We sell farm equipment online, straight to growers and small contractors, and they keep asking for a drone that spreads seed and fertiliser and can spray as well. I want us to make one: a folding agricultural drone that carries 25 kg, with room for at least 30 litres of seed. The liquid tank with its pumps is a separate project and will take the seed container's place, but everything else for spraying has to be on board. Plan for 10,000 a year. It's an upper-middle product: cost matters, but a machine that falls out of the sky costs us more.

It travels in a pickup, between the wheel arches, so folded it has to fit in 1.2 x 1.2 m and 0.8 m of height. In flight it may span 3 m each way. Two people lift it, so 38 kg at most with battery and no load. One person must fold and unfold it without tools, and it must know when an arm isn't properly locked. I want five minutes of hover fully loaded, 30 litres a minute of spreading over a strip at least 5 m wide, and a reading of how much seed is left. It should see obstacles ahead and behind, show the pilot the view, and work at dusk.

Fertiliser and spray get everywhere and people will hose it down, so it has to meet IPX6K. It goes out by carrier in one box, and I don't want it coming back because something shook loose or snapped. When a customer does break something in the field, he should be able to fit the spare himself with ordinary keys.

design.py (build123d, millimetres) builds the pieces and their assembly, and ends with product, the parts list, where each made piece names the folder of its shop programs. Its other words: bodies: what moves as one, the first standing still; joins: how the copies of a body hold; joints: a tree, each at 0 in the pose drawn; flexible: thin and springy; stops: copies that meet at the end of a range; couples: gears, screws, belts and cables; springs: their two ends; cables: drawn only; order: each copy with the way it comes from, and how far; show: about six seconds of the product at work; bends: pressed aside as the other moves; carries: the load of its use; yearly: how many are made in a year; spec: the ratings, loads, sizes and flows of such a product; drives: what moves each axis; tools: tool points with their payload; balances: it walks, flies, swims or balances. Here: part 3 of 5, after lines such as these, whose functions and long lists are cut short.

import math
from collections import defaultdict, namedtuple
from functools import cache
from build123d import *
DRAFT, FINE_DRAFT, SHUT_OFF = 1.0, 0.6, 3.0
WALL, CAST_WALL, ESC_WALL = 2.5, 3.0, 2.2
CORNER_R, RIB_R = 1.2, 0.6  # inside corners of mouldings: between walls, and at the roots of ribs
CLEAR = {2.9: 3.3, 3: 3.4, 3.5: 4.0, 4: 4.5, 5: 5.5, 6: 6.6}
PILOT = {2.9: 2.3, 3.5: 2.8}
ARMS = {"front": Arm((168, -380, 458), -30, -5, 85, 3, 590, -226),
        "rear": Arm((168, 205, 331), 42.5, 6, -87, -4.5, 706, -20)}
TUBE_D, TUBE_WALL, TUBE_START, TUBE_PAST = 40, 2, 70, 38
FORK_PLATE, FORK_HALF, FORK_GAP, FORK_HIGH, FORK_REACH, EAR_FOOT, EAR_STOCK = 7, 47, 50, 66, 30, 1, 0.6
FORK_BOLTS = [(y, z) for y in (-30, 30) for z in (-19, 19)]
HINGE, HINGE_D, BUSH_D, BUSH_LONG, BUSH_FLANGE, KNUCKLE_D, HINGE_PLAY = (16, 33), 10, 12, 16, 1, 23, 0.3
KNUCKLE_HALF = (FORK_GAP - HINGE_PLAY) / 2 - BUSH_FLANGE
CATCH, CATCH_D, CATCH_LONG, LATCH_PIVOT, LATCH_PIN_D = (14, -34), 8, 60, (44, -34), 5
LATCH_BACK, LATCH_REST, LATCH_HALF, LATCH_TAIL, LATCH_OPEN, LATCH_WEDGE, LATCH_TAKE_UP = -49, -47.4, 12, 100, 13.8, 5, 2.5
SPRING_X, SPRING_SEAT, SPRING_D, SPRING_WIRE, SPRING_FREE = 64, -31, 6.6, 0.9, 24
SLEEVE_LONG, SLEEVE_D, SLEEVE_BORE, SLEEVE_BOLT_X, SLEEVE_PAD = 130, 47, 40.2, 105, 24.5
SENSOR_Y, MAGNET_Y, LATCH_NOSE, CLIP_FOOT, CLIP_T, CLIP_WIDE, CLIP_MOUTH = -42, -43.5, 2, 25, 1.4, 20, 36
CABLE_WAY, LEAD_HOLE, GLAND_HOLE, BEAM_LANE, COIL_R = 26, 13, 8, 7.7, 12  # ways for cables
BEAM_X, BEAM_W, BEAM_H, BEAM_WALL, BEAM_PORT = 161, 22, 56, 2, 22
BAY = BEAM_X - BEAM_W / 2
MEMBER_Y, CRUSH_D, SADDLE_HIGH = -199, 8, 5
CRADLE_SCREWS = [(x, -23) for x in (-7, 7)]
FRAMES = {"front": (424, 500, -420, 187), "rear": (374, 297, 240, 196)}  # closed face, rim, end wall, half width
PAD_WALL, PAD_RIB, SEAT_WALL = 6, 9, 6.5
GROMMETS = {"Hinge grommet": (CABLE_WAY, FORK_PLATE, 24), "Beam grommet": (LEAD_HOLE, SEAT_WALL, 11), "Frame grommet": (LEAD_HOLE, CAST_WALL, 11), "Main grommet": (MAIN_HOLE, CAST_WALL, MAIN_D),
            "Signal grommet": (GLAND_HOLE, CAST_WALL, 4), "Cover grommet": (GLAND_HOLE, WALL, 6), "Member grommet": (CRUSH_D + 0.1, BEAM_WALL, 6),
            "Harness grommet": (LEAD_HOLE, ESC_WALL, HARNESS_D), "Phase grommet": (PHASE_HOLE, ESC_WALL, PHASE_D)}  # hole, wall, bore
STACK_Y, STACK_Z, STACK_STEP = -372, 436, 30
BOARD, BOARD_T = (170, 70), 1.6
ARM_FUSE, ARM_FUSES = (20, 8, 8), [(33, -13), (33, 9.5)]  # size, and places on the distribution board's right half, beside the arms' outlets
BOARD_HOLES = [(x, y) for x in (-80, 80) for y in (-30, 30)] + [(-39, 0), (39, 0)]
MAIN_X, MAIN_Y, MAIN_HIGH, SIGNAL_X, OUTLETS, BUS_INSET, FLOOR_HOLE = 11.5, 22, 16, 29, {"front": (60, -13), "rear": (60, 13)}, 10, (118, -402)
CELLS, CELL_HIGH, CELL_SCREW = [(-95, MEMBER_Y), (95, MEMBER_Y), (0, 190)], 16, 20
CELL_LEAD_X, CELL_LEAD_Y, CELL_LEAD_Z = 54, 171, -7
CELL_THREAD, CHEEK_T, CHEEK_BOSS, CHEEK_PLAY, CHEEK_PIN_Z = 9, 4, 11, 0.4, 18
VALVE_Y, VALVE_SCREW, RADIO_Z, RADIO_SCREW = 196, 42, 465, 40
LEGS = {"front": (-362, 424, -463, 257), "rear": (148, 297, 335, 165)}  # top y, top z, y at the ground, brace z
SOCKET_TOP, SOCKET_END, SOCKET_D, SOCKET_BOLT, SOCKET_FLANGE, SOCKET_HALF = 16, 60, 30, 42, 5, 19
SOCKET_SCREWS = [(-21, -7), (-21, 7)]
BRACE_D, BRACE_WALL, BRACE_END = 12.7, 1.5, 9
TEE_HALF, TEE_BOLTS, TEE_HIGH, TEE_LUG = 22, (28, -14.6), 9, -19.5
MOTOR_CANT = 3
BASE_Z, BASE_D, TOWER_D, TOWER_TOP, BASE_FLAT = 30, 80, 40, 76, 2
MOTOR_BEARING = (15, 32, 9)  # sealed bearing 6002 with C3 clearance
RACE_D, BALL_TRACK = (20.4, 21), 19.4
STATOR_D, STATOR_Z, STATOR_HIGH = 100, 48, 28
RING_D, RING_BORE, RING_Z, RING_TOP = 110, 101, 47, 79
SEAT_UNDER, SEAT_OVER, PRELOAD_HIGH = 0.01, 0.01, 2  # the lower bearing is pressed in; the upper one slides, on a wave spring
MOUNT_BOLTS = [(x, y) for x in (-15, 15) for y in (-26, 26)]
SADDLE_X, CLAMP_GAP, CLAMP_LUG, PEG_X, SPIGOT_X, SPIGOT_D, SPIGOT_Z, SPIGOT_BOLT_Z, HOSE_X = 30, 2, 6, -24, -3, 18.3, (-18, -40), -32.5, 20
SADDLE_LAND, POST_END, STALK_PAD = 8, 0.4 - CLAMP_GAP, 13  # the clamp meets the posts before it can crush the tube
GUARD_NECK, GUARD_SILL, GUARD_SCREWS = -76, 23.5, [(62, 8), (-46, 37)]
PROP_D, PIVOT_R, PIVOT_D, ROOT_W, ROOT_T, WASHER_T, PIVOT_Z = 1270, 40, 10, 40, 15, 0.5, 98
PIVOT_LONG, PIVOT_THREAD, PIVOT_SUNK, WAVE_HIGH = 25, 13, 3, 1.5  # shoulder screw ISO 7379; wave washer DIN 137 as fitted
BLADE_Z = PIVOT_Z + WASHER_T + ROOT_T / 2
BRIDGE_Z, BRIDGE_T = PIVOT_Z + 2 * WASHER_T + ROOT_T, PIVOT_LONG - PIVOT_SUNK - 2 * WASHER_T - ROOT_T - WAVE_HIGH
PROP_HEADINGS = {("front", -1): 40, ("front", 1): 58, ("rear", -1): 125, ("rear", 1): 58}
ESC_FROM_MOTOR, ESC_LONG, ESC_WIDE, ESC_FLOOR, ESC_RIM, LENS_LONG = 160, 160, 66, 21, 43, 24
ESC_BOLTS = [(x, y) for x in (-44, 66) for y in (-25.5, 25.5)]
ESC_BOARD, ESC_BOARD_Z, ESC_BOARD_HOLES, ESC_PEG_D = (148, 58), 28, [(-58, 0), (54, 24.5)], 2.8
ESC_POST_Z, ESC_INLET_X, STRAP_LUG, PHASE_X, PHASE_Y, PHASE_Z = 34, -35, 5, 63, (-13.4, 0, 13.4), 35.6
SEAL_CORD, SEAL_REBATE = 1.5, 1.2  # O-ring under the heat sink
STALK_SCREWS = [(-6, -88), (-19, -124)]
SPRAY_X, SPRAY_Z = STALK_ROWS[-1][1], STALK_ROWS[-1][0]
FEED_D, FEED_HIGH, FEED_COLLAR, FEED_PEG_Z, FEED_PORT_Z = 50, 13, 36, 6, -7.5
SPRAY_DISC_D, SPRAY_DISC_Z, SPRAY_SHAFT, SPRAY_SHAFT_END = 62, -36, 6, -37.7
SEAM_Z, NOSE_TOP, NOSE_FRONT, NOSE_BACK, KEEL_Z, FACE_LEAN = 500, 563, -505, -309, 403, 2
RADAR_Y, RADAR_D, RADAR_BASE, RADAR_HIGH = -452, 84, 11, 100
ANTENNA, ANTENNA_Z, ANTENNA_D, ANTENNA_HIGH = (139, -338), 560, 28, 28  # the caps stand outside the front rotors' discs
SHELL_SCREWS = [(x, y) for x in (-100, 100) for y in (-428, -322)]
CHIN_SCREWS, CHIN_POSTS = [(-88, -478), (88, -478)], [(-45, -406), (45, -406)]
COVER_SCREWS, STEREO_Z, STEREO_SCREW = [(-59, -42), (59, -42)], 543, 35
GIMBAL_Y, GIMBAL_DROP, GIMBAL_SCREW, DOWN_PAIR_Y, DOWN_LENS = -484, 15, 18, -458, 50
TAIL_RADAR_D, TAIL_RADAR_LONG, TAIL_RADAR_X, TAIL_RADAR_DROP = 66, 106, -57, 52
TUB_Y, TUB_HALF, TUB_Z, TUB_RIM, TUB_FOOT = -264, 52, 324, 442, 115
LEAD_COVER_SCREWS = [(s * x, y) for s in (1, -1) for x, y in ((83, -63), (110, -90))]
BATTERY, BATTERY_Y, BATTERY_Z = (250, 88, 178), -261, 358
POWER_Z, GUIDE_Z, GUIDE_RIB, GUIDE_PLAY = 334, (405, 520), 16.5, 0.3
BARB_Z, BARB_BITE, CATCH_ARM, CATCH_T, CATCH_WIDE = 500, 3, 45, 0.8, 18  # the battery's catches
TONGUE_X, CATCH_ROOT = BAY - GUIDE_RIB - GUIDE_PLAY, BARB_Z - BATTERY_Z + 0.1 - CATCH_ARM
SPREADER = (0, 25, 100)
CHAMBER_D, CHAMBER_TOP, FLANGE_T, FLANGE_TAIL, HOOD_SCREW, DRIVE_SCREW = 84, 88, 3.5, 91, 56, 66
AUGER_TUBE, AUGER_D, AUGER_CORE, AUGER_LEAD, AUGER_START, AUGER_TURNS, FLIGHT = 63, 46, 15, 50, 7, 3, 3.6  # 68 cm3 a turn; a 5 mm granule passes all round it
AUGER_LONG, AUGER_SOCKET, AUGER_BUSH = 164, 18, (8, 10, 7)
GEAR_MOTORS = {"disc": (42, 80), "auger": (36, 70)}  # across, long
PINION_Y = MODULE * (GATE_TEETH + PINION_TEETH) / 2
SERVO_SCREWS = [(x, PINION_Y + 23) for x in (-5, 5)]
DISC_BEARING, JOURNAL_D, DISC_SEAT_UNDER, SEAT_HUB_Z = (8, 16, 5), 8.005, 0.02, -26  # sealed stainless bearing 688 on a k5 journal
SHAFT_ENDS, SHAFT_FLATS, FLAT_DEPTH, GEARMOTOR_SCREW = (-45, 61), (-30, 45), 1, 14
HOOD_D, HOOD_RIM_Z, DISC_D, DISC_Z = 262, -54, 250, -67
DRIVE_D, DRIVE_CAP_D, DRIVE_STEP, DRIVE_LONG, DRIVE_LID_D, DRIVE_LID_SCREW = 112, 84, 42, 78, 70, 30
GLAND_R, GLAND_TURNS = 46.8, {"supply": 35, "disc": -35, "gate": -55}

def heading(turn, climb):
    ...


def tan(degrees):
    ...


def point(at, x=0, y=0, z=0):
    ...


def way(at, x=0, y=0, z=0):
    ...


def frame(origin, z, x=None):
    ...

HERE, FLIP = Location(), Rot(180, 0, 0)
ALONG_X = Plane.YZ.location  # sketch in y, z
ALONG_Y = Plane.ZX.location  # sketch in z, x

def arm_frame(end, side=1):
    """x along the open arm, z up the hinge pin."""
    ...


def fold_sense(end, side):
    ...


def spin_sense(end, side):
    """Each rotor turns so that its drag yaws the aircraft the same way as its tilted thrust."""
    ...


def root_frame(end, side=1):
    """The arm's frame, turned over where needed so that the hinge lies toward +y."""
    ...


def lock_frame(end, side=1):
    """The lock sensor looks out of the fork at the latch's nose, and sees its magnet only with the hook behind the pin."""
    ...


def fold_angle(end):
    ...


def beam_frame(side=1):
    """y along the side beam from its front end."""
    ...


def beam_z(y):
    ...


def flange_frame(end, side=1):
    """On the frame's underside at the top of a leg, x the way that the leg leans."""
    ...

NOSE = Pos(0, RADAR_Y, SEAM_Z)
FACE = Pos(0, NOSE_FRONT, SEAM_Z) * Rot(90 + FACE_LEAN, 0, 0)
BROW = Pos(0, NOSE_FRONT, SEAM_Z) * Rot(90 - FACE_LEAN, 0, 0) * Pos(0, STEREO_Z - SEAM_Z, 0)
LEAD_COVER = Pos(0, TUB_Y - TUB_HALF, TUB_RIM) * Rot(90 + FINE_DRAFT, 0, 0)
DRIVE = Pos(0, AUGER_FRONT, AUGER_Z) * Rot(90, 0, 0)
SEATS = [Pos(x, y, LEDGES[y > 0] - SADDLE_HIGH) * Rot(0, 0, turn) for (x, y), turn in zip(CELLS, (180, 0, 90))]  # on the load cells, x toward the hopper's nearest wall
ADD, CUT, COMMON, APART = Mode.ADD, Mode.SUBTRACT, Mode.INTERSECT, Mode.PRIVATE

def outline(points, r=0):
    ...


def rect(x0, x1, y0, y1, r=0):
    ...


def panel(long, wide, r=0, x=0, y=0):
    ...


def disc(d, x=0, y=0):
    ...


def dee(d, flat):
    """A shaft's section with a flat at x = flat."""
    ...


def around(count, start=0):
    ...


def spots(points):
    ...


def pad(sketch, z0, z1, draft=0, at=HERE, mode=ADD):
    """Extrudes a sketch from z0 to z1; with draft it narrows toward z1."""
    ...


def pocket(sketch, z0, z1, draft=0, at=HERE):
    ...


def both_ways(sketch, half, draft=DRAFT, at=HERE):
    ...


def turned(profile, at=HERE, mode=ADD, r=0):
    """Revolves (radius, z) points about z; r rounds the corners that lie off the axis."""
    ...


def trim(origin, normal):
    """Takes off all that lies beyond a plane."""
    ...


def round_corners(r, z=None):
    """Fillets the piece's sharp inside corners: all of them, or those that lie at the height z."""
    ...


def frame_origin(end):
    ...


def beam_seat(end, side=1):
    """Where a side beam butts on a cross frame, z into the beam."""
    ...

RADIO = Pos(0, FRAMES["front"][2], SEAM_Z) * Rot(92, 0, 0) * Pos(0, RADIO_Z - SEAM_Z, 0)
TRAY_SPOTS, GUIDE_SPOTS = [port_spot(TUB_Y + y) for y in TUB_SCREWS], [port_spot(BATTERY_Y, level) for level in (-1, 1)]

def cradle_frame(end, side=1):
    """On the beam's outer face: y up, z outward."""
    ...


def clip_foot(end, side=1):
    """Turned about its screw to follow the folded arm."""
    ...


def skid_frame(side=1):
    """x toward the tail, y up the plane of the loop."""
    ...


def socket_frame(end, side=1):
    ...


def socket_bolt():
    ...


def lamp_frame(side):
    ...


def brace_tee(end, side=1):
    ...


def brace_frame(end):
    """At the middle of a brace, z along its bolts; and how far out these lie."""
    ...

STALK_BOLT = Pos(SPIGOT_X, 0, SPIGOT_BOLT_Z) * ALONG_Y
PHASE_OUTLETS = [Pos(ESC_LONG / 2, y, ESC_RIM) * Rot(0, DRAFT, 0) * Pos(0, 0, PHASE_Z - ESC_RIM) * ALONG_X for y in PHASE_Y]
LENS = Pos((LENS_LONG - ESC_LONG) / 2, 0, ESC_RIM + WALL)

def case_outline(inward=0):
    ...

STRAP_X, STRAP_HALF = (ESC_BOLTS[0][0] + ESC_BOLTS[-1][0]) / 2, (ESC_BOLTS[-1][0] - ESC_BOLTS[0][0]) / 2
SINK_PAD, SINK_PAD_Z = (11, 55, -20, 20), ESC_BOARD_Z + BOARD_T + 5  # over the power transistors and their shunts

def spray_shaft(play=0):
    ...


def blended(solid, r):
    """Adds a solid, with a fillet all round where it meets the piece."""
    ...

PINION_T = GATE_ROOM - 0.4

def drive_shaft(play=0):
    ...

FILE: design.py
@cache
def make_spreader_disc():
    r, floor = DISC_D / 2, SHAFT_ENDS[0] - 0.2
    with BuildPart() as p:
        pad(rect(10, r - 2, -1.2, 1.2), DISC_Z, DISC_Z + 26, FINE_DRAFT, around(6))  # vanes
        turned([(12.5, DISC_Z + 1), (r, DISC_Z + 5), (r, DISC_Z + 8.5), (82, DISC_Z + 24), (24, DISC_Z + 24)], mode=COMMON)
        turned([(0, SEAT_HUB_Z), (5.2, SEAT_HUB_Z), (7.6, SEAT_HUB_Z - 3), (8, floor + 1), (14.5, DISC_Z + WALL), (r - 0.05, DISC_Z + 4 + WALL), (r, DISC_Z + 4), (12, DISC_Z), (5, floor - 3), (0, floor - 3)])
        round_corners(CORNER_R)
        pocket(drive_shaft(0.1), SEAT_HUB_Z, floor)
        pocket(disc(DISC_BEARING[0] + 0.1), SEAT_HUB_Z, SHAFT_FLATS[0] - 0.5)
        pocket(disc(CLEAR[3]), floor, floor - 3)
    return p.part


@cache
def make_stirrer():
    """Couples the gear motor to the shaft; its paddles keep the gate's windows clear."""
    with BuildPart() as p:
        pad(disc(16.5), 0, 34, FINE_DRAFT)
        pad(panel(62, 3.4, 1), 0, 8, FINE_DRAFT)
        pad(rect(21, 31, -1.7, 1.7, 1), 0, -40, FINE_DRAFT, around(2))
        pocket(drive_shaft(0.5), 0, 16, FINE_DRAFT)
        pocket(drive_shaft(0.5), 34, 17.8, FINE_DRAFT)
    return p.part


@cache
def make_auger():
    """z from the motor's end. A right-hand screw of flat half flights, joined by webs, so that it draws from two mould halves; moulded over its shaft."""
    r, half, t = AUGER_D / 2, AUGER_LEAD / 2, FLIGHT / 2
    with BuildPart() as p:
        for k in range(2 * AUGER_TURNS):
            at = Rot(0, 0, 180 * k) * Pos(0, 0, AUGER_START + (k + 0.5) * half) * ALONG_X
            flight = outline([(-2 * r, -half - t), (2 * r, half - t), (2 * r, half + t), (-2 * r, t - half)])
            pad(flight, 0, r + 1, DRAFT, at)
            if k:
                both_ways(outline([(0, -half), (0, 0), (-r, -half / 2)]), 1.3, 0, at)
        pad(disc(AUGER_D), 0, AUGER_LONG, at=Rot(0, 0, 90), mode=COMMON)
        blended(pad(disc(AUGER_CORE), 0, AUGER_LONG, mode=APART), CORNER_R)
        pocket(drive_shaft(0.1), 0, AUGER_SOCKET)
        pocket(disc(AUGER_BUSH[0]), AUGER_SOCKET, AUGER_LONG)
    return p.part


@cache
def make_auger_shaft():
    with BuildPart() as p:
        pad(disc(AUGER_BUSH[0]), AUGER_SOCKET, AUGER_LONG + AUGER_BUSH[2] + 2)
        chamfer(p.edges().sort_by(Axis.Z)[-1], 0.8)
    return p.part


@cache
def make_drive_plate():
    with BuildPart() as p:
        pad(disc(DRIVE_D), 0, 3, DRAFT)
        pad(panel(2 * DRIVE_SCREW + 18, 20, 6), 0, 3, DRAFT)
        pad(disc(AUGER_TUBE - 0.3), 0, -5, 2)
        pocket(disc(AUGER_TUBE - 5), -5, 0, 2)
        pad(disc(DRIVE_D - 5.6), 3, 6, 3)
        pocket(disc(DRIVE_D - 9), 6, 3, 2)
        pocket(disc(12.2), 0, 3)
        pocket(disc(CLEAR[3], GEARMOTOR_SCREW), 0, 3, at=around(2))
        pocket(disc(CLEAR[3.5], DRIVE_SCREW), 0, 3, at=around(2))
        pocket(disc(CLEAR[3]), 0, 3, at=spots([(-14, -43), (14, -43)]))
    return p.part


def drive_body(w=0):
    r, cap = DRIVE_D / 2, DRIVE_CAP_D / 2
    return turned([(0, 0), (r - w, 0), (r - 1.5 - w, DRIVE_STEP - 2 - w / 2), (r - 3 - w / 2, DRIVE_STEP - w), (cap - w, DRIVE_STEP - w),
                   (cap - 1.5 - w, DRIVE_LONG - 4 - w / 2), (cap - 5.5 - w / 2, DRIVE_LONG - w), (0, DRIVE_LONG - w)], mode=APART)


@cache
def make_drive_cover():
    cap = DRIVE_CAP_D / 2
    with BuildPart() as p:
        add(drive_body())
        pad(panel(2 * DRIVE_SCREW + 18, 20, 6), 0, 3, DRAFT)
        pad(disc(9, DRIVE_SCREW), 2, 22, DRAFT, around(2))
        pad(panel(2 * DRIVE_SCREW, 2.4), 2, 20, FINE_DRAFT)
        pad(rect(cap - 4, cap + 6, -1.1, 1.1), DRIVE_STEP - 1, DRIVE_LONG - 12, FINE_DRAFT, around(8, 22.5))
        add(drive_body(WALL), mode=CUT)
        pad(disc(6.6, DRIVE_LID_SCREW), DRIVE_LONG - 1, DRIVE_LONG - 9, DRAFT, around(4, 45))
        round_corners(RIB_R)
        pocket(disc(PILOT[2.9], DRIVE_LID_SCREW), DRIVE_LONG, DRIVE_LONG - 7.6, at=around(4, 45))
        pocket(disc(DRIVE_LID_D - 22), DRIVE_LONG, DRIVE_LONG - WALL, 3)
        pocket(disc(PILOT[3.5], DRIVE_SCREW), 0, 18, at=around(2))
        pocket(disc(GLAND_HOLE, GLAND_R), DRIVE_STEP, DRIVE_STEP - WALL, at=[Rot(0, 0, turn) for turn in GLAND_TURNS.values()])
    return p.part


@cache
def make_drive_lid():
    with BuildPart() as p:
        pad(disc(DRIVE_LID_D), 0, WALL, DRAFT)
        pad(rect(8, DRIVE_LID_SCREW - 4, -1, 1), WALL, WALL + 2, 3, around(6))
        pad(disc(DRIVE_LID_D - 22.3), 0, -2, 5)
        pocket(disc(DRIVE_LID_D - 26), -2, 0, 3)
        pocket(disc(CLEAR[2.9], DRIVE_LID_SCREW), 0, WALL, at=around(4, 45))
    return p.part


# ---------------------------------------------------------------- standard parts

HEADS = {"ISO4762": {3: (5.5, 3, 2.5), 4: (7, 4, 3), 5: (8.5, 5, 4), 6: (10, 6, 5)}, "ISO7380": {3: (5.7, 1.65, 2), 4: (7.6, 2.2, 2.5), 5: (9.5, 2.75, 3), 6: (10.5, 3.3, 4)},
         "TAPPING": {2.9: (5.5, 2.4, 2), 3.5: (6.6, 2.9, 2.5)}}  # across, high, recess
NUTS = {4: (7, 3.2, 5), 5: (8, 4.7, 6.2), 8: (13, 6.8, 9.2)}  # ISO 10511
# Every metric screw that has no locknut comes with a locking patch on its thread
SCREWS = {"Frame screw": ("ISO7380", 6, 16), "Seat screw": ("ISO7380", 6, 16), "Member screw": ("ISO7380", 6, 35), "Shaft screw": ("ISO7380", 6, 12), "Socket screw": ("ISO4762", 5, 12), "Mount screw": ("ISO4762", 5, 16),
          "Tube bolt": ("ISO7380", 5, 60), "Leg bolt": ("ISO7380", 4, 35), "Clamp bolt": ("ISO7380", 4, 25), "Controller screw": ("ISO4762", 4, 45), "Cell screw": ("ISO4762", 4, 12), "Long cell screw": ("ISO4762", 4, 16),
          "Screw M3x8": ("ISO4762", 3, 8), "Radar screw": ("ISO4762", 3, 12), "Screw M3x6": ("ISO7380", 3, 6), "Beam screw": ("ISO7380", 4, 12), "Screw M4x10": ("ISO7380", 4, 10), "Shell screw": ("TAPPING", 2.9, 9.5), "Spreader screw": ("TAPPING", 3.5, 19)}


def hexagon(flats):
    return outline([tuple(heading(60 * k, 0) * flats / math.sqrt(3))[:2] for k in range(6)])


def ring(bore_d, d, z0, z1, at=HERE):
    turned([(bore_d / 2, z0), (d / 2, z0), (d / 2, z1), (bore_d / 2, z1)], at)


@cache
def make_screw(name):
    kind, d, long = SCREWS[name]
    head, high, recess = HEADS[kind][d]
    crown = [(head / 2, 0.9 * high), (0.45 * head, high)] if kind == "ISO4762" else [(head / 2, 0.25 * high), (0.42 * head, 0.7 * high), (0.27 * head, high)]
    tip = [(0.1 * d, -long), (d / 2, 0.8 * d - long)] if kind == "TAPPING" else [(d / 2 - 0.45, -long), (d / 2, 0.45 - long)]
    with BuildPart() as p:
        turned([(0, -long), *tip, (d / 2, 0), (head / 2, 0), *crown, (0, high)])
        pocket(hexagon(recess), high, 0.45 * high)
    return p.part


@cache
def make_locknut(d):
    flats, body, high = NUTS[d]
    with BuildPart() as p:
        pad(hexagon(flats), 0, body)
        pad(disc(0.94 * flats), body, high, 18)
        pocket(disc(d), 0, high)
    return p.part


@cache
def make_motor_bearing(outer):
    """A ring of the deep groove bearing."""
    bore_d, d, wide = MOTOR_BEARING
    with BuildPart() as p:
        if outer:
            ring(RACE_D[1], d, 0, wide)
            ring(BALL_TRACK + 0.1, d, wide / 3 + 0.05, 2 * wide / 3 - 0.05)
        else:
            ring(bore_d, BALL_TRACK, 0, wide)
            for z in (0, 2 * wide / 3):
                ring(bore_d, RACE_D[0], z, z + wide / 3)
    return p.part


@cache
def make_ring(bore_d, d, high):
    """Washers, bearing rings and magnets."""
    with BuildPart() as p:
        ring(bore_d, d, 0, high)
    return p.part


@cache
def make_dowel(d, long):
    with BuildPart() as p:
        pad(disc(d), 0, long)
        chamfer(p.edges().filter_by(GeomType.CIRCLE), 0.4)
    return p.part


@cache
def make_antenna_nut():
    with BuildPart() as p:
        pad(hexagon(16), 0, 5)
        pocket(disc(10), 0, 5)
    return p.part


@cache
def make_arm_clip():
    r, lip = TUBE_D / 2, CLIP_MOUTH / 2
    waist = CLIP_FOOT + math.sqrt(r * r - lip * lip)
    with BuildPart() as p:
        for t, mode in ((CLIP_T, ADD), (0, CUT)):
            half = [(6 + t, CLIP_T - t), (6 + t, CLIP_FOOT), (lip + t, waist - 1), (lip + 1.2 * t, waist), (lip + 5 + 1.2 * t, waist + 8)]
            pad(disc(TUBE_D + 2 * t, 0, CLIP_FOOT), -CLIP_WIDE / 2, CLIP_WIDE / 2, at=ALONG_X, mode=mode)
            pad(outline(half + [(-y, z) for y, z in half[::-1]]), -CLIP_WIDE / 2, CLIP_WIDE / 2, at=ALONG_X, mode=mode)
        trim((0, 0, waist + 7), (0, 0, 1))
        pocket(disc(CLEAR[2.9]), 0, CLIP_T)
    return p.part


@cache
def make_thumb_screw():
    with BuildPart() as p:
        turned([(0, -16), (2, -16), (2.5, -15.5), (2.5, 0), (9.6, 0), (10, 0.4), (10, 3.6), (9.6, 4), (0, 4)])
    return p.part

@cache
def make_grommet(name):
    hole, wall, way_d = GROMMETS[name]
    r, lip, inner = hole / 2, min(hole / 12, 1), way_d / 2
    with BuildPart() as p:
        turned([(inner, 1), (r + lip, 1), (r + lip, 0), (r, 0), (r, -wall), (r + lip, -wall), (r - 0.4, -wall - 1.2), (inner, -wall - 1.2)])
    return p.part


@cache
def make_controller_seal():
    path = case_outline(ESC_WALL - SEAL_REBATE + SEAL_CORD / 2 + 0.1).outer_wire()
    with BuildPart() as p:
        with BuildSketch(Plane(path @ 0, z_dir=path % 0)):
            Circle(SEAL_CORD / 2)
        sweep(path=path)
    return p.part


@cache
def make_hinge_bush():
    """The press closes its bore by 0.04, which leaves 0.04 of play on the plated pin."""
    with BuildPart() as p:
        ring(HINGE_D + 0.07, BUSH_D + 0.04, -BUSH_LONG, 0)
        ring(HINGE_D + 0.07, 18, 0, BUSH_FLANGE)
    return p.part


@cache
def make_pivot_screw():
    """Shoulder screw ISO 7379."""
    with BuildPart() as p:
        pad(disc(16), 0, 7)
        pad(disc(PIVOT_D - 0.03), 0, -PIVOT_LONG)
        pad(disc(8), -PIVOT_LONG, -PIVOT_LONG - PIVOT_THREAD)
        pocket(hexagon(5), 7, 3)
    return p.part


@cache
def make_standoff():
    with BuildPart() as p:
        pad(hexagon(5.5), 0, STACK_STEP)
        pad(disc(3), 0, -6)
        pocket(disc(3), STACK_STEP, STACK_STEP - 8)
    return p.part


# ---------------------------------------------------------------- bought units

def pair(x, z=0, up=False, y=0):
    return [Pos(s * x, y, z) * (HERE if up else FLIP) for s in (1, -1)]


TAPPED = {"Front radar": [turn * Pos(30, 0, 0) * FLIP for turn in around(3, 90)], "Rear radar": pair(16), "Stereo bar": pair(STEREO_SCREW), "Down stereo pair": pair(STEREO_SCREW),
          "Radio module": pair(RADIO_SCREW), "Gimbal yoke": pair(GIMBAL_SCREW, up=True), "Gear motor": pair(GEARMOTOR_SCREW), "Spreader controller": pair(14),
          "Gate servo": [Pos(x, y - PINION_Y) * FLIP for x, y in SERVO_SCREWS], "Atomizer motor": [Rot(0, 0, 90) * at for at in pair(9.5)]}  # M3, 7 deep


def tapped(name):
    pocket(disc(3), 0, -7, at=TAPPED[name])


def arm_tube(end):
    """Roll-wrapped carbon tube, bought cut and drilled, with a second wall bonded in under the motor's clamp; x from the stop face."""
    long = ARMS[end].length
    with BuildPart() as p:
        ring(TUBE_D - 2 * TUBE_WALL, TUBE_D, TUBE_START, long + TUBE_PAST, ALONG_X * Rot(0, 0, 45))
        ring(TUBE_D - 4 * TUBE_WALL, TUBE_D - TUBE_WALL, long - TUBE_PAST, long + TUBE_PAST, ALONG_X * Rot(0, 0, 45))
        pocket(disc(CLEAR[5], SLEEVE_BOLT_X), -30, 30)
        pocket(panel(14, 36, 6.5, y=long - ESC_FROM_MOTOR + ESC_INLET_X - 10), -30, 30, at=ALONG_Y)
        pocket(disc(6.2, long + PEG_X - 1), -30, 0)
        if end == "rear":
            pocket(disc(9, long + SPIGOT_X - 6), -30, 0)
            pocket(disc(16, long + HOSE_X - 2.5), -30, 0)
    return p.part


@cache
def make_front_tube():
    return arm_tube("front")


@cache
def make_rear_tube():
    return arm_tube("rear")


@cache
def make_stator():
    top = STATOR_Z + STATOR_HIGH
    with BuildPart() as p:
        ring(TOWER_D + 0.08, STATOR_D, STATOR_Z, top)
        pocket(rect(36, 51, -0.8, 0.8), STATOR_Z, top, at=around(18))
        ring(68, 96, STATOR_Z - 5, top + 4)  # winding
    return p.part


@cache
def make_magnet_ring():
    with BuildPart() as p:
        ring(RING_BORE, RING_D, RING_Z, RING_TOP)
    return p.part


@cache
def make_lock_sensor():
    with BuildPart() as p:
        pad(disc(6), -14, -0.3)
    return p.part


@cache
def make_thermal_pad():
    with BuildPart() as p:
        x0, x1, y0, y1 = SINK_PAD
        pad(rect(x0 + 1, x1 - 1, y0 + 1, y1 - 1, 3), SINK_PAD_Z, ESC_BOARD_Z + BOARD_T)
    return p.part


@cache
def make_atomizer_motor():
    with BuildPart() as p:
        pad(disc(28), 0, 38)
        pad(disc(10), 0, -12)  # seal sleeve
        pocket(disc(SPRAY_SHAFT + 0.1), -12, 30)
        tapped("Atomizer motor")
    return p.part


@cache
def make_atomizer_shaft():
    with BuildPart() as p:
        pad(disc(SPRAY_SHAFT), SPRAY_DISC_Z + 6, 29.9)
        pad(spray_shaft(), SPRAY_DISC_Z + 6, SPRAY_SHAFT_END)
        pocket(disc(3), SPRAY_SHAFT_END, SPRAY_SHAFT_END + 8)
    return p.part


VALVE_R = 10


@cache
def make_drip_valve():
    """Elbow with a diaphragm valve; x out of the feed ring's port."""
    with BuildPart() as p:
        turned([(0, -5.8), (2.8, -5.8), (3.4, -3.5), (3.04, -3.5), (3.04, VALVE_R), (0, VALVE_R)], ALONG_X)  # barbed spigot
        pad(disc(9), 0, VALVE_R, at=ALONG_X)
        pad(disc(15, VALVE_R), -6, 14)
        pocket(disc(4), -6, VALVE_R, at=ALONG_X)
        pocket(disc(6, VALVE_R), -3, 14)
    return p.part


@cache
def make_spray_valve():
    """Hangs under z = 0; one inlet, two outlets."""
    with BuildPart() as p:
        pad(panel(2 * VALVE_SCREW + 12, 20, 4), 0, -5)
        pad(panel(64, 30, 5, y=-2), -5, -44)
        pad(disc(13, 0, -33), -46, 46, at=ALONG_X)
        pad(disc(13, -18, 0), -44, -54)
        pocket(disc(CLEAR[4], VALVE_SCREW), 0, -5, at=around(2))
        pocket(panel(20, 20, x=VALVE_SCREW + 4), -6, -50, at=around(2))
    return p.part


@cache
def make_hose_coupling():
    """Parked under the front brace, which runs along x."""
    with BuildPart() as p:
        turned([(0, -42), (5, -42), (5, -36), (14, -34), (14, -12), (8, -10), (8, -6), (16, -4), (16, 26), (6, 29), (6, 46), (0, 46)], Pos(0, -10, -22) * ALONG_X)
        for x in (-13, 19):
            pad(panel(20, 30, 6, y=-5), x, x + 6, at=ALONG_X)
        pocket(disc(BRACE_D), -50, 50, at=ALONG_X)
    return p.part


PLUG_AXIS = Pos(0, 17, 0) * Rot(0, 205, 0)


@cache
def make_payload_socket():
    """Clipped behind the front brace, which runs along x."""
    with BuildPart() as p:
        turned([(0, -22), (4.5, -22), (6, -10), (9, -8), (9, 20), (0, 20)], PLUG_AXIS)
        pad(rect(-10, 14, -9, 9, 6), -4, 4, at=ALONG_X)
        pocket(disc(13.1), 20, 10, at=PLUG_AXIS)
        pocket(disc(BRACE_D), -20, 20, at=ALONG_X)
    return p.part


@cache
def make_payload_plug():
    with BuildPart() as p:
        turned([(0, 10), (6.5, 10), (6.5, 20), (10, 20), (10, 30), (8.5, 31), (8.5, 42), (6, 44), (4.5, 54), (0, 54)])
    return p.part


LAMP_FACE = Pos(0, 52, 0) * Rot(0, 0, 16) * ALONG_Y


@cache
def make_spotlight():
    """In the frame of its leg clamp."""
    with BuildPart() as p:
        pad(rect(-8, 8, 18, 56, 3), -BRACE_D / 2, BRACE_D / 2)
        pad(panel(33, 72, 8), 0, 22, at=LAMP_FACE)
        pocket(panel(25, 62, 5), 22, 20, at=LAMP_FACE)
        pad(disc(8), 20, 22.5, 25, [LAMP_FACE * Pos(x, y) for x in (-5.5, 5.5) for y in range(-24, 25, 12)])
        pocket(panel(10, 2.5), 0, 11, at=[LAMP_FACE * Pos(x, y) for x in (-14, 14) for y in range(-24, 25, 8)])
        pocket(disc(CLEAR[4], 0, TEE_BOLTS[0]), -10, 10)
    return p.part


@cache
def make_front_radar():
    with BuildPart() as p:
        pad(disc(70), 0, 24)
        pad(panel(66, 18, 3), 24, 98)
        tapped("Front radar")
    return p.part


@cache
def make_rear_radar():
    with BuildPart() as p:
        pad(disc(52), 0, 20)
        pad(panel(50, 14, 3), 20, 96)
        tapped("Rear radar")
    return p.part


@cache
def make_antenna():
    with BuildPart() as p:
        pad(disc(23.6), 0, 5)
        pad(disc(18), 5, 23)
        pad(disc(10), 0, -9)
    return p.part


@cache
def make_stereo_bar():
    with BuildPart() as p:
        pad(panel(150, 25, 12), 0, 18)
        pocket(panel(142, 17, 8), 18, 16.5)
        pad(disc(13, 61), 16.5, 18, 20, around(2))
        pad(panel(84, 11, 3), 16.5, 17.5)
        tapped("Stereo bar")
    return p.part


@cache
def make_down_stereo_pair():
    with BuildPart() as p:
        pad(panel(118, 18, 6), 0, 16)
        pad(disc(12, DOWN_LENS), 0, -3.5, at=around(2))
        tapped("Down stereo pair")
    return p.part


@cache
def make_radio_module():
    with BuildPart() as p:
        pad(panel(100, 44, 4), 0, 16)
        pad(panel(2, 40), 16, 21, at=spots([(x, 0) for x in range(-42, 43, 12)]))
        tapped("Radio module")
    return p.part


@cache
def make_gimbal_yoke():
    with BuildPart() as p:
        pad(panel(26, 40, 11, y=5 - GIMBAL_DROP), -28, 28, at=ALONG_X)
        trim((0, 0, 0), (0, 0, 1))
        pocket(panel(29, 40), -2, -40)
        pocket(disc(5.1, 0, -GIMBAL_DROP), -22, 22, at=ALONG_X)
        tapped("Gimbal yoke")
    return p.part


@cache
def make_pilot_camera():
    with BuildPart() as p:
        pad(disc(24), -14.3, 14.3, at=ALONG_X)
        pad(disc(5), -21.8, 21.8, at=ALONG_X)
        pad(disc(16), 0, -18, at=ALONG_Y)
        pocket(disc(12), -18, -16.5, 30, ALONG_Y)
    return p.part


@cache
def make_load_cell():
    with BuildPart() as p:
        pad(panel(2 * CELL_SCREW + 12, 18, 3), 0, 5)
        pad(panel(28, 18, 3), 5, CELL_HIGH - 4)
        pad(disc(15), CELL_HIGH - 4, CELL_HIGH)
        pocket(disc(CLEAR[4], CELL_SCREW), 0, 5, at=around(2))
        pocket(disc(4), CELL_HIGH, CELL_HIGH - CELL_THREAD)
    return p.part


BLADES = [(x, 0) for x in (-27, -12, 12, 27)]
PLUG_HIGH = BATTERY_Z - POWER_Z - BOARD_T - 1


@cache
def make_battery_connector():
    with BuildPart() as p:
        pad(panel(66, 20, 3), 0, PLUG_HIGH)
        pad(panel(2, 14), PLUG_HIGH, PLUG_HIGH + 15, at=spots(BLADES))
        pad(panel(10, 6), PLUG_HIGH, PLUG_HIGH + 9)
    return p.part


@cache
def make_battery_catch():
    """A steel leaf at each end of the pack clicks under its guide's rib; pressing the thumb pad above the guide frees it."""
    x, top = TONGUE_X, BATTERY[2]
    tip, barb = x + GUIDE_PLAY + BARB_BITE, CATCH_ROOT + CATCH_ARM
    face = lambda t: [(x - t, CATCH_ROOT), (x - t, barb - 14), (tip - t, barb - 2), (tip - t, barb - t), (x - t, barb - t), (x - t, top - 20), (tip - t, top - 12), (tip - t, top)]
    with BuildPart() as p:
        pad(outline(face(0) + face(CATCH_T)[::-1]), -CATCH_WIDE / 2, CATCH_WIDE / 2, at=Rot(90, 0, 0))
    return p.part


@cache
def make_battery():
    wide, thick, high = BATTERY
    with BuildPart() as p:
        pad(panel(wide, thick, 10), 0, high)
        chamfer(p.edges().group_by(Axis.Z)[-1], 5)
        pad(panel(2 * TONGUE_X, 30, 2), 30, high - 20)
        pocket(rect(TONGUE_X - CATCH_T - 9, TONGUE_X + 1, -CATCH_WIDE / 2 - 1, CATCH_WIDE / 2 + 1), CATCH_ROOT, high + 1, at=around(2))  # room for the catches to bend
        pad(rect(-62, 62, high - 10, high + 26, 8), -9, 9, at=Rot(90, 0, 0))
        pocket(rect(-50, 50, high - 12, high + 16, 5), -30, 30, at=Rot(90, 0, 0))
        pocket(panel(5, 4), 20, high - 34, at=spots([(x, y) for x in range(-90, 91, 20) for y in (-thick / 2, thick / 2)]))
        pad(disc(14, 92), high, high + 1.5)  # power button
        pocket(panel(2, 14.4), 0, 15, at=spots(BLADES))
        pocket(panel(10.4, 6.4), 0, 9)
    return p.part


@cache
def make_gear_motor(use):
    """Its face on z = 0, the shaft toward -z."""
    d, long = GEAR_MOTORS[use]
    with BuildPart() as p:
        pad(disc(d), 0, 26)
        pad(disc(d - 1), 26, long)
        pad(disc(12), 0, -2.5)
        pocket(disc(DISC_BEARING[0] + 0.1), -3, 20)
        tapped("Gear motor")
    return p.part


@cache
def make_gear_motor_shaft():
    with BuildPart() as p:
        pad(disc(DISC_BEARING[0]), 19.9, -8)
        pad(drive_shaft(), -8, -25)
    return p.part


@cache
def make_gate_servo():
    with BuildPart() as p:
        pad(rect(-10, 10, -10, 30, 2), 0, 38)
        pocket(disc(6.1), 0, 10)
        tapped("Gate servo")
    return p.part


@cache
def make_gate_servo_output():
    with BuildPart() as p:
        pad(disc(6), 9.9, -FLANGE_T)
        pad(dee(6, 2.3), -FLANGE_T, -FLANGE_T - PINION_T)
    return p.part


@cache
def make_spreader_controller():
    with BuildPart() as p:
        pad(rect(-20, 20, -3.5, 19, 2), 0, 34)
        tapped("Spreader controller")
    return p.part


# ---------------------------------------------------------------- circuit boards

BLADE_FEET, LEAD_TERMINALS, INLET_TERMINALS = [(x, BATTERY_Y - TUB_Y) for x, _ in BLADES], [(x, -MAIN_Y) for x in (-MAIN_X, MAIN_X)], [(x, 2) for x in (-MAIN_X, MAIN_X)]
SUPPLY_STUDS, PHASE_STUDS, STUD_PINS = [(ESC_INLET_X, y) for y in (-12.5, 12.5)], [(PHASE_X, y) for y in PHASE_Y], 4.4
OUTLET_PINS = [(side * x, y + v) for x, y in OUTLETS.values() for side in (1, -1) for v in (-5.45, 5.45)]  # XT90 plugs
FIELD_PITCH, FIELD_HOLE, FOOT_ROWS, TERMINAL_ROWS = 2.54, 1.475, 5, 7  # press-fit pins
CUTOUT_ROUND, LEAD_NOTCH = 2, (-21, SIGNAL_X + 5, MAIN_Y - 8, 45)
ESC_CUTOUTS = [(ESC_INLET_X - 5, ESC_INLET_X + 5, -5, 5), *((x - 5, x + (5 if x < 0 else 20), *sorted((0.8 * y, 2 * y))) for x, y in ESC_BOLTS)]  # for the harness and the case's posts


def field_pins(rows):
    return [[FIELD_PITCH * (v - (rows - 1) / 2) for v in divmod(k, rows)] for k in range(rows * rows)]


def bare_board(size, holes, studs=(), pins=(), fields=(), cutouts=()):
    with BuildPart() as p:
        pad(panel(*size, 3), 0, BOARD_T)
        pocket(disc(3.2), 0, BOARD_T, at=spots(holes))
        for cutout in cutouts:
            pocket(rect(*cutout, CUTOUT_ROUND), 0, BOARD_T)
        for stud in spots(studs):
            pocket(disc(4.3), 0, BOARD_T, at=stud)
            pocket(disc(1.85), 0, BOARD_T, at=[stud * Pos(u * STUD_PINS, v * STUD_PINS) for u in (-1, 0, 1) for v in (-1, 0, 1) if u or v])
        for pin in spots(pins):
            pocket(disc(3.8), 0, BOARD_T, at=pin)
        for places, rows in fields:
            pocket(disc(FIELD_HOLE), 0, BOARD_T, at=[field * pin for field in spots(places) for pin in spots(field_pins(rows))])
    return p.part


@cache
def make_controller_board():
    return bare_board(ESC_BOARD, ESC_BOARD_HOLES, SUPPLY_STUDS + PHASE_STUDS, cutouts=ESC_CUTOUTS)


def make_power_board():
    return bare_board(BOARD, BOARD_HOLES, fields=[(BLADE_FEET, FOOT_ROWS), (LEAD_TERMINALS, TERMINAL_ROWS)])


def make_distribution_board():
    return bare_board(BOARD, BOARD_HOLES, pins=OUTLET_PINS, fields=[(INLET_TERMINALS, TERMINAL_ROWS)], cutouts=[LEAD_NOTCH])


@cache
def make_arm_fuse():
    long, wide, high = ARM_FUSE
    with BuildPart() as p:
        pad(panel(long, wide, 1), 0, high)
    return p.part


def make_payload_board():
    return bare_board(BOARD, BOARD_HOLES)


def make_flight_board():
    return bare_board(BOARD, BOARD_HOLES)


# ---------------------------------------------------------------- assembly: places, joins, joints and order

PLACES, BODIES = defaultdict(list), defaultdict(list, frame=[])
JOINS, JOINTS, STOPS, DRIVES, SPRINGS, COUPLES, BENDS = [], [], [], [], [], [], []
UP, DOWN, SIDES = Vector(0, 0, 1), Vector(0, 0, -1), {1: "right", -1: "left"}
CORNERS = [(end, side) for end in ARMS for side in SIDES]


def put(name, at, travel=40, toward=None, body="frame"):
    """A step of the order: it places copies of a piece, which come along their own z unless a way is given."""
    at = at if isinstance(at, list) else [at]
    copies = [f"{name}-{len(PLACES[name]) + k + 1}" for k in range(len(at))]
    PLACES[name] += at
    BODIES[body] += copies
    return [{"put": copies, "from": toward or way(at[0], z=1), "travel": travel}]


def group(name, steps, toward=None, travel=100, **how):
    return [{"group": name, "steps": steps}, {"put": ["@" + name], **({"from": toward, "travel": travel} if toward else {}), **how}]


def last(name, back=0):
    return f"{name}-{len(PLACES[name]) - back}"


def join(a, b, how):
    JOINS.append([last(a), last(b), how])


def hinge(name, on, at, **more):
    JOINTS.append({"name": name, "type": "hinge", "on": on, "moves": name, "at": at.position, "axis": way(at, z=1), **more})


def drive(joint, fixed, moving, rated, peak, rpm):
    DRIVES.append({"joint": joint, "by": [last(fixed), last(moving)], "rated": rated, "peak": peak, "speed": 6 * rpm})


def bolt(name, at, half, body="frame"):
    """A bolt along z through what lies within half of the place, and its locknut."""
    _, d, long = SCREWS[name]
    return put(name, at * Pos(0, 0, half), long + 10, body=body) + put(f"Locknut M{d}", at * FLIP * Pos(0, 0, half), 15, body=body)


def bearing(name, at, toward, fixed, moving):
    outer, inner = put(f"{name} outer", at, 50, toward, fixed)[0], put(f"{name} inner", at, body=moving)[0]
    return [outer | {"put": outer["put"] + inner["put"]}]


def motor_frame(end, side):
    return arm_frame(end, side) * Pos(ARMS[end].length, 0, 0) * Rot(0, MOTOR_CANT, 0)


def controller_frame(end, side):
    return root_frame(end, side) * Pos(ARMS[end].length - ESC_FROM_MOTOR, 0, 0) * Rot(-90, 0, 0)


MEMBER = Pos(BAY, MEMBER_Y, beam_z(MEMBER_Y)) * Rot(0, 0, 90)
CELL_PLACES = [Pos(seat.position) * Pos(0, 0, -CELL_HIGH) for seat in SEATS]
VALVE = Pos(0, VALVE_Y, FRAMES["rear"][0] - 8)
COUPLING, PAYLOAD_SOCKET = (Pos(brace_frame("front")[0].position) * Pos(x, 0, 0) for x in (-92, 90))
HANGER = frame(point(brace_frame("rear")[0], TAIL_RADAR_X), (1, 0, 0), way(brace_frame("rear")[0], z=-1)) * Pos(0, -TAIL_RADAR_DROP, 0)
STACK = [Pos(0, STACK_Y, STACK_Z + k * (STACK_STEP + BOARD_T)) for k in range(3)]
POWER, SPREAD = Pos(0, TUB_Y, POWER_Z), Pos(*SPREADER)
COVER = SPREAD * DRIVE * Pos(0, 0, 3)
GLANDS = {lead: COVER * Rot(0, 0, turn) * Pos(GLAND_R, 0, DRIVE_STEP) for lead, turn in GLAND_TURNS.items()}


def centre_frame():
    steps = put("Front frame", frame_origin("front")) + put("Side beam", [beam_frame(s) for s in SIDES], 60, way(beam_frame(), y=1))
    steps += put("Cross member", MEMBER, 120) + put("Rear frame", frame_origin("rear"), 90, way(beam_frame(), y=1))
    for end, side in CORNERS:
        steps += put("Seat screw", [beam_seat(end, side) * Pos(0, v, -SEAT_WALL) * FLIP for v in (-BEAM_PORT, BEAM_PORT)], 17)
        steps += put("Beam grommet", [beam_seat(end, side) * Pos(0, v, -SEAT_WALL) * FLIP for v in (-BEAM_LANE, BEAM_LANE)], 10)
    steps += put("Frame grommet", pair(FLOOR_HOLE[0], FRAMES["front"][0], y=FLOOR_HOLE[1])) + put("Frame grommet", Pos(0, CELL_LEAD_Y, FRAMES["rear"][0]))
    steps += put("Main grommet", pair(MAIN_X, FRAMES["front"][0], y=STACK_Y + MAIN_Y)) + put("Signal grommet", Pos(SIGNAL_X, STACK_Y + MAIN_Y, FRAMES["front"][0]) * FLIP)
    for side in SIDES:
        heads = [frame((side * (BAY + BEAM_W), MEMBER_Y, beam_z(MEMBER_Y) + z), (side, 0, 0)) for z in (-BEAM_PORT, BEAM_PORT)]
        steps += put("Crush sleeve", [at * Pos(0, 0, -BEAM_W) for at in heads], 60) + put("Member screw", heads, 60)
        steps += put("Member grommet", frame((side * (BAY + BEAM_WALL), MEMBER_Y, beam_z(MEMBER_Y) + CELL_LEAD_Z), (side, 0, 0)))
        steps += put("Lead sleeve", Pos(side * CELL_LEAD_X, MEMBER_Y, beam_z(MEMBER_Y) + BEAM_PORT - 6))
        join("Lead sleeve", "Cross member", "press")
    for at in CELL_PLACES:
        steps += put("Load cell", at, 80) + put("Cell screw" if at is CELL_PLACES[2] else "Long cell screw", [at * screw for screw in pair(CELL_SCREW, 5, True)], 80)
    for name, seat in zip(("Hopper seat", "Hopper seat", "Hopper saddle"), SEATS):
        steps += put(name, seat) + put("Screw M4x10", seat * Pos(0, 0, WALL))
    steps += put("Spray valve", VALVE, 90, DOWN) + put("Cell screw", [VALVE * screw for screw in pair(VALVE_SCREW, -5)], 90)
    steps += put("Radio module", RADIO) + put("Screw M3x8", [RADIO * screw for screw in pair(RADIO_SCREW, -CAST_WALL)], 12)
    return steps


def battery_bay():
    tray = put("Battery tray", Pos(0, TUB_Y, TUB_Z)) + put("Lead cover", LEAD_COVER)
    steps = group("tray", tray + [step for at in spots(LEAD_COVER_SCREWS) for step in bolt("Screw M4x10", LEAD_COVER * at, WALL)], DOWN, 130)
    steps += group("power board", put("Power board", POWER) + put("Battery connector", Pos(0, BATTERY_Y, POWER_Z + BOARD_T)), UP, 200)
    join("Battery connector", "Power board", "solder")
    steps += put("Shell screw", [POWER * Pos(x, y, BOARD_T) for x, y in BOARD_HOLES], 200)
    for side in SIDES:
        inward = (-side, 0, 0)
        guide = frame((side * BAY, BATTERY_Y, GUIDE_Z[0]), inward, (0, -side, 0))
        steps += put("Beam screw", [frame((side * (BAY - WALL - (TUB_RIM - z) * tan(FINE_DRAFT)), y, z), inward) for y, z in TRAY_SPOTS], 20)
        steps += put("Battery guide", guide) + put("Beam screw", [guide * Pos(0, z - GUIDE_Z[0], 3) for _, z in GUIDE_SPOTS], 35)
    return steps


def leg_clamp(at):
    steps = put("Leg clamp", at) + put("Leg clamp", at * Rot(0, 180, 0))
    return steps + [step for y in TEE_BOLTS for step in bolt("Clamp bolt", at * Pos(0, y, 0), TEE_HIGH)]


def landing_gear():
    steps, skids = [], {side: f"{word.title()} skid" for side, word in SIDES.items()}
    for side in SIDES:
        loop = put(skids[side], skid_frame(side))
        for end in LEGS:
            loop += put(f"{end.title()} socket", socket_frame(end, side), 70) + bolt("Leg bolt", socket_frame(end, side) * socket_bolt(), SOCKET_D / 2 - 0.55)
        steps += group(skids[side].lower(), loop, DOWN, 60)
        for end in LEGS:
            steps += put("Socket screw", [flange_frame(end, side) * Pos(x, y, -SOCKET_FLANGE) * FLIP for x, y in SOCKET_SCREWS], 30)
    steps += group("front brace", put("Front brace", brace_frame("front")[0]) + put("Hose coupling", COUPLING, 140, Vector(-1, 0, 0)) + put("Payload socket", PAYLOAD_SOCKET, 140, Vector(1, 0, 0)), Vector(0, -1, 0))
    join("Payload socket", "Front brace", "clamp")
    join("Hose coupling", "Front brace", "clamp")
    tail = put("Rear brace", brace_frame("rear")[0]) + put("Radar hanger", HANGER, 140, Vector(-1, 0, 0)) + bolt("Clamp bolt", HANGER * Pos(0, TAIL_RADAR_DROP, 11) * ALONG_X, 9.45)
    tail += put("Rear radar", HANGER * Pos(0, 0, 3.5), 250) + put("Screw M3x8", [HANGER * at for at in TAPPED["Rear radar"]]) + put("Rear radome", HANGER * Pos(0, 0, 3.5), 250)
    join("Rear radome", "Radar hanger", "glue")
    steps += group("rear brace", tail, Vector(0, 1, 0), 200)
    for end, side in CORNERS:
        steps += leg_clamp(brace_tee(end, side))
    for side in SIDES:
        steps += put("Spotlight", lamp_frame(side), 80, Vector(0, -1, 0)) + leg_clamp(lamp_frame(side))
    return steps


def motor(at, spun, arm, rotor):
    """Direct-drive outrunner; the end screw clamps both inner rings and their spacer against the bell's hub."""
    up, wide = way(at, z=1), MOTOR_BEARING[2]
    steps = put("Motor base", at, body=arm)
    for z, toward in ((BASE_Z, -up), (TOWER_TOP - wide, up)):
        steps += bearing("Motor bearing", at * Pos(0, 0, z), toward, arm, rotor)
        if z == BASE_Z:
            join("Motor bearing outer", "Motor base", "press")
            steps += put("Bearing spacer", at * Pos(0, 0, z + wide), 50, body=rotor) + put("Preload spring", at * Pos(0, 0, TOWER_TOP - wide - PRELOAD_HIGH), body=arm)
    steps += put("Stator", at, 50, body=arm)
    steps += group(rotor, put("Motor bell", spun, body=rotor) + put("Magnet ring", spun, 40, -up, rotor) + put("Motor shaft", spun, 80, body=rotor), up, 70)
    steps += put("Shaft washer", at * Pos(0, 0, BASE_Z) * FLIP, body=rotor) + put("Shaft screw", at * Pos(0, 0, BASE_Z - 1.6) * FLIP, 50, body=rotor)
    join("Stator", "Motor base", "glue")
    join("Magnet ring", "Motor bell", "press")
    join("Magnet ring", "Motor bell", "glue")
    join("Motor shaft", "Motor bell", "press")
    JOINS.extend([last("Motor bearing inner", k), last("Motor shaft"), "press"] for k in (0, 1))
    hinge(rotor, arm, at * Pos(0, 0, STATOR_Z))
    drive(rotor, "Stator", "Magnet ring", 9, 18, 2400)
    return steps


def propeller(spun, corner, sense):
    steps, rotor, blade = [], f"{corner} rotor", "CCW blade" if sense > 0 else "CW blade"
    pivots = [spun * turn * Pos(PIVOT_R, 0, 0) for turn in around(2)]
    for letter, at in zip("AB", pivots):
        name = f"{corner} blade {letter}"
        bushed = put(blade, at * Pos(0, 0, BLADE_Z), body=name) + put("Blade bush", at * Pos(0, 0, PIVOT_Z + WASHER_T), body=name)
        join("Blade bush", blade, "press")
        steps += put("Blade washer", at * Pos(0, 0, PIVOT_Z), body=rotor) + group(name, bushed, way(at, z=1), 40) + put("Blade washer", at * Pos(0, 0, BRIDGE_Z - WASHER_T), body=rotor)
        hinge(name, rotor, at * Pos(0, 0, BLADE_Z), range=[-90, 90], holds_by=[last("Blade washer"), last(blade)])
        STOPS.extend({"joint": name, "at": end, "between": [last(blade), last("Motor bell")]} for end in (-90, 90))
    tops = [at * Pos(0, 0, BRIDGE_Z + BRIDGE_T) for at in pivots]
    steps += put("Blade clamp", spun * Pos(0, 0, BRIDGE_Z), body=rotor) + put("Wave washer", tops, body=rotor)
    return steps + put("Pivot screw", [at * Pos(0, 0, WAVE_HIGH) for at in tops], body=rotor)


def controller(at, arm, end):
    lens, tube = ("Red lens" if end == "front" else "Green lens"), f"{end.title()} tube"
    case = put("Controller case", at, body=arm) + put("Harness grommet", at * Pos(ESC_INLET_X, 0, ESC_FLOOR + ESC_WALL), body=arm) + put("Phase grommet", [at * outlet for outlet in PHASE_OUTLETS], body=arm)
    steps = group(f"{arm} case", case, way(at, z=1), 40) + put("Controller board", at * Pos(0, 0, ESC_BOARD_Z), body=arm) + put("Controller seal", at * Pos(0, 0, ESC_RIM - SEAL_REBATE / 2), body=arm)
    steps += group(f"{arm} sink", put("Heat sink", at, body=arm) + put(lens, at * LENS, body=arm) + put("Thermal pad", at, 20, way(at, z=-1), arm), way(at, z=1), 40)
    steps += put("Controller strap", at * Pos(STRAP_X, 0) * Rot(0, 0, 0 if way(at, y=1).Z > 0 else 180), 40, way(at, z=-1), arm) + put("Controller screw", [at * Pos(x, y, -STRAP_LUG) * FLIP for x, y in ESC_BOLTS], 70, body=arm)
    join(lens, "Heat sink", "glue")
    join("Thermal pad", "Heat sink", "glue")
    join("Controller strap", tube, "clamp")
    return steps


def shell_pair(name, at, screws, body):
    """Two half shells that close round what is there."""
    steps = put(f"Left {name}", at, 80, way(at, y=1), body) + put(f"Right {name}", at, 80, way(at, y=-1), body)
    return steps + put("Shell screw", [at * Pos(x, WALL, z) * ALONG_Y for x, z in screws], 80, body=body)


def atomizer(mount, arm, name):
    at, down = mount * Pos(SPRAY_X, 0, SPRAY_Z), way(mount, z=-1)
    head = put("Feed ring", at, body=arm)
    head += unit("Atomizer motor", "Atomizer shaft", at, name, 70, on=arm) + put("Screw M3x8", [at * Pos(0, 0, -3) * hole for hole in TAPPED["Atomizer motor"]], 50, body=arm)
    head += put("Drip valve", at * Pos(FEED_D / 2, 0, FEED_PORT_Z), 20, way(at, x=1), arm) + put("Spray cap", at, 40, down, arm)
    discs = at * Pos(0, 0, SPRAY_DISC_Z)
    head += put("Inner disc", discs, 20, down, name) + put("Outer disc", discs, 20, down, name)
    head += put("Disc washer", discs * Pos(0, 0, -2) * FLIP, body=name) + put("Screw M3x8", discs * Pos(0, 0, -2.8) * FLIP, body=name)
    join("Drip valve", "Feed ring", "snap")
    join("Spray cap", "Feed ring", "weld")
    hinge(name, arm, at)
    drive(name, "Atomizer motor", "Atomizer shaft", 0.1, 0.2, 15000)
    steps = group(name, head, down, 60) + shell_pair("stalk", mount, STALK_SCREWS, arm) + bolt("Leg bolt", mount * STALK_BOLT, STALK_PAD, arm)
    join("Left stalk", "Tube clamp", "clamp")
    return steps


def latch(root, arm, name):
    seats = root * Pos(SPRING_X, SPRING_SEAT, 0) * Rot(90, 0, 0)
    lever = put("Latch lever", root, body=name) + put("Lock magnet", root * Pos(LATCH_NOSE, MAGNET_Y) * ALONG_X, 20, way(root, x=-1), name)
    steps = put("Latch spring", seats, body=arm) + group(name, lever, way(root, y=-1), 40) + put("Latch pin", root * Pos(*LATCH_PIVOT, -LATCH_HALF), 50, body=name)
    join("Lock magnet", "Latch lever", "glue")
    join("Latch pin", "Latch lever", "press")
    hinge(name, arm, root * Pos(*LATCH_PIVOT), range=[0, LATCH_OPEN])
    STOPS.append({"joint": name, "at": LATCH_OPEN, "between": [last("Latch lever"), last("Root sleeve")]})
    SPRINGS.append({"copy": last("Latch spring"), "from": [arm, seats.position], "to": [name, point(root, SPRING_X, LATCH_BACK)]})
    return steps


def stowed(end, side):
    """Latch lifted, both blades swung back along the arm and a little away from the hopper, and the rear propeller out of the way."""
    corner, sense = f"{end} {SIDES[side]}", fold_sense(end, side)
    turn = (90 + 20 * sense - blade_turn(end, side) + 180) % 360 - 180
    return {f"rear {SIDES[side]} rotor": -PROP_HEADINGS["rear", side], f"{corner} rotor": turn, f"{corner} blade A": 90, f"{corner} blade B": -90, f"{corner} latch": LATCH_OPEN}


def blade_turn(end, side):
    """The propeller's angle from its arm."""
    return PROP_HEADINGS[end, side] - (90 + side * (ARMS[end].heading - 90))

def folding_arm(end, side):
    corner, root, mount, tube = f"{end} {SIDES[side]}", root_frame(end, side), motor_frame(end, side), f"{end.title()} tube"
    arm, out, spun, cradle = f"{corner} arm", way(root, x=1), mount * Rot(0, 0, blade_turn(end, side)), f"{end.title()} cradle"
    pin, sensor = frame(point(root, *HINGE), way(arm_frame(end, side), z=1), out), lock_frame(end, side)
    hinge(arm, "frame", root * Pos(*HINGE), range=[0, round(fold_angle(end), 2)], after=stowed(end, side))
    fold = JOINTS[-1]
    steps = put(cradle, cradle_frame(end, side), 80) + put("Beam screw", [cradle_frame(end, side) * Pos(u, v, 3) for u, v in CRADLE_SCREWS], 80)
    clip = cradle_frame(end, side) * clip_foot(end, side)
    steps += put("Arm clip", clip) + put("Shell screw", clip * Pos(0, 0, CLIP_T), 70)
    steps += put("Hinge fork", root, 60, out) + put("Frame screw", [root * ALONG_X * at for at in spots(FORK_BOLTS)], 60) + put("Lock sensor", sensor, 60)
    steps += put("Hinge grommet", root * ALONG_X, 60) + put("Catch pin", root * Pos(*CATCH, -CATCH_LONG / 2), 90, way(pin, z=1))
    join("Lock sensor", "Hinge fork", "glue")
    join("Catch pin", "Hinge fork", "press")
    limb = put("Root sleeve", root, body=arm)
    for turn in (HERE, FLIP):
        limb += put("Hinge bush", pin * turn * Pos(0, 0, KNUCKLE_HALF), body=arm)
        join("Hinge bush", "Root sleeve", "press")
    limb += put(tube, arm_frame(end, side), 80, out, arm) + bolt("Tube bolt", arm_frame(end, side) * Pos(SLEEVE_BOLT_X, 0, 0), SLEEVE_PAD, arm)
    join(tube, "Root sleeve", "glue")
    BENDS.append([last("Arm clip"), last(tube)])
    limb += controller(controller_frame(end, side), arm, end) + group(f"{corner} motor", motor(mount, spun, arm, f"{corner} rotor"), way(mount, z=1), 50)
    limb += put("Tube clamp", mount, 40, way(mount, z=-1), arm) + put("Mount screw", [mount * Pos(x, y, -CLAMP_GAP - CLAMP_LUG) * FLIP for x, y in MOUNT_BOLTS], 60, body=arm)
    join("Tube clamp", tube, "clamp")
    if end == "rear":
        limb += put("Hose sleeve", mount * Pos(HOSE_X, 0, -19.5) * FLIP, body=arm) + atomizer(mount, arm, f"{SIDES[side]} atomizer")
        join("Hose sleeve", "Tube clamp", "press")
    limb += shell_pair("guard", mount, GUARD_SCREWS, arm)
    join("Left guard", tube, "clamp")
    steps += group(arm, limb, out, 60) + put("Hinge pin", pin * Pos(0, 0, FORK_HIGH / 2), 100)
    steps += put("Hinge washer", pin * FLIP * Pos(0, 0, FORK_HIGH / 2), 20) + put("Locknut M8", pin * FLIP * Pos(0, 0, FORK_HIGH / 2 + 2), 20)
    steps += latch(root, arm, f"{corner} latch")
    fold["holds_by"] = [last("Latch lever"), last("Catch pin")]
    STOPS.extend([{"joint": arm, "at": 0, "between": [last("Root sleeve"), last("Hinge fork")]}, {"joint": arm, "at": fold["range"][1], "between": [last(tube), last(cradle)]}])
    return steps, propeller(spun, corner, spin_sense(end, side))


def unit(fixed, moving, at, body, travel=60, toward=None, moving_at=None, on="frame"):
    """A bought unit's fixed and moving part, put in as one."""
    step = put(fixed, at, travel, toward, on)
    step[0]["put"] += put(moving, moving_at or at, body=body)[0]["put"]
    return step


def nose():
    steps = []
    for at, name, fastener in zip(STACK, ("Distribution board", "Payload board", "Flight board"), ("Standoff", "Standoff", "Screw M3x6")):
        board = put(name, at, 90)
        if name == "Distribution board":
            fuses = [at * Pos(side * x, y, BOARD_T) for x, y in ARM_FUSES for side in SIDES]
            board = group("distribution board", board + put("Arm fuse", fuses), UP, 90)
            JOINS.extend([last("Arm fuse", k), last(name), "solder"] for k in range(len(fuses)))
        steps += board + put(fastener, [at * Pos(x, y, BOARD_T) for x, y in BOARD_HOLES], 90)
    radar, keel = Pos(0, RADAR_Y, NOSE_TOP), Pos(0, GIMBAL_Y, KEEL_Z)
    crown = put("Upper shell", NOSE) + put("Stereo bar", BROW) + put("Screw M3x8", [BROW * at for at in pair(STEREO_SCREW, -WALL)], 12)
    crown += put("Radar base", radar) + put("Front radar", radar * Pos(0, 0, 3)) + put("Radar screw", [radar * Pos(0, 0, -WALL) * at for at in TAPPED["Front radar"]], 80)
    crown += put("Front radome", radar * Pos(0, 0, RADAR_BASE), 120)
    join("Front radome", "Radar base", "glue")
    for side in SIDES:
        at = Pos(side * ANTENNA[0], ANTENNA[1], ANTENNA_Z)
        crown += put("Antenna", at) + put("Antenna nut", at * Pos(0, 0, -WALL) * FLIP, 70) + put("Antenna cap", at)
        join("Antenna cap", "Antenna", "glue")
    steps += group("upper nose", crown, UP) + put("Screw M3x8", [Pos(x, y, SEAM_Z + WALL) for x, y in SHELL_SCREWS], 90)
    eye, pair_at = keel * Pos(0, 0, -GIMBAL_DROP), Pos(0, DOWN_PAIR_Y, KEEL_Z)
    chin = put("Lower shell", NOSE) + unit("Gimbal yoke", "Pilot camera", keel, "camera tilt", 40, DOWN, eye) + put("Screw M3x8", [keel * at for at in pair(GIMBAL_SCREW, WALL, True)], 120)
    chin += put("Down stereo pair", pair_at * Pos(0, 0, WALL), 120) + put("Screw M3x6", [pair_at * at for at in pair(STEREO_SCREW)])
    chin += put("Front cover", FACE) + put("Shell screw", [FACE * Pos(x, y, -WALL) * FLIP for x, y in COVER_SCREWS], 130)
    hinge("camera tilt", "frame", eye * ALONG_X, range=[0, 90])
    drive("camera tilt", "Gimbal yoke", "Pilot camera", 0.05, 0.1, 15)
    steps += group("lower nose", chin, Vector(0, -1, 0), 140) + put("Shell screw", [Pos(x, y, SEAM_Z - WALL) * FLIP for x, y in CHIN_SCREWS], 110)
    return steps + put("Screw M3x8", [Pos(x, y, FRAMES["front"][0] - WALL) * FLIP for x, y in CHIN_POSTS], 50)
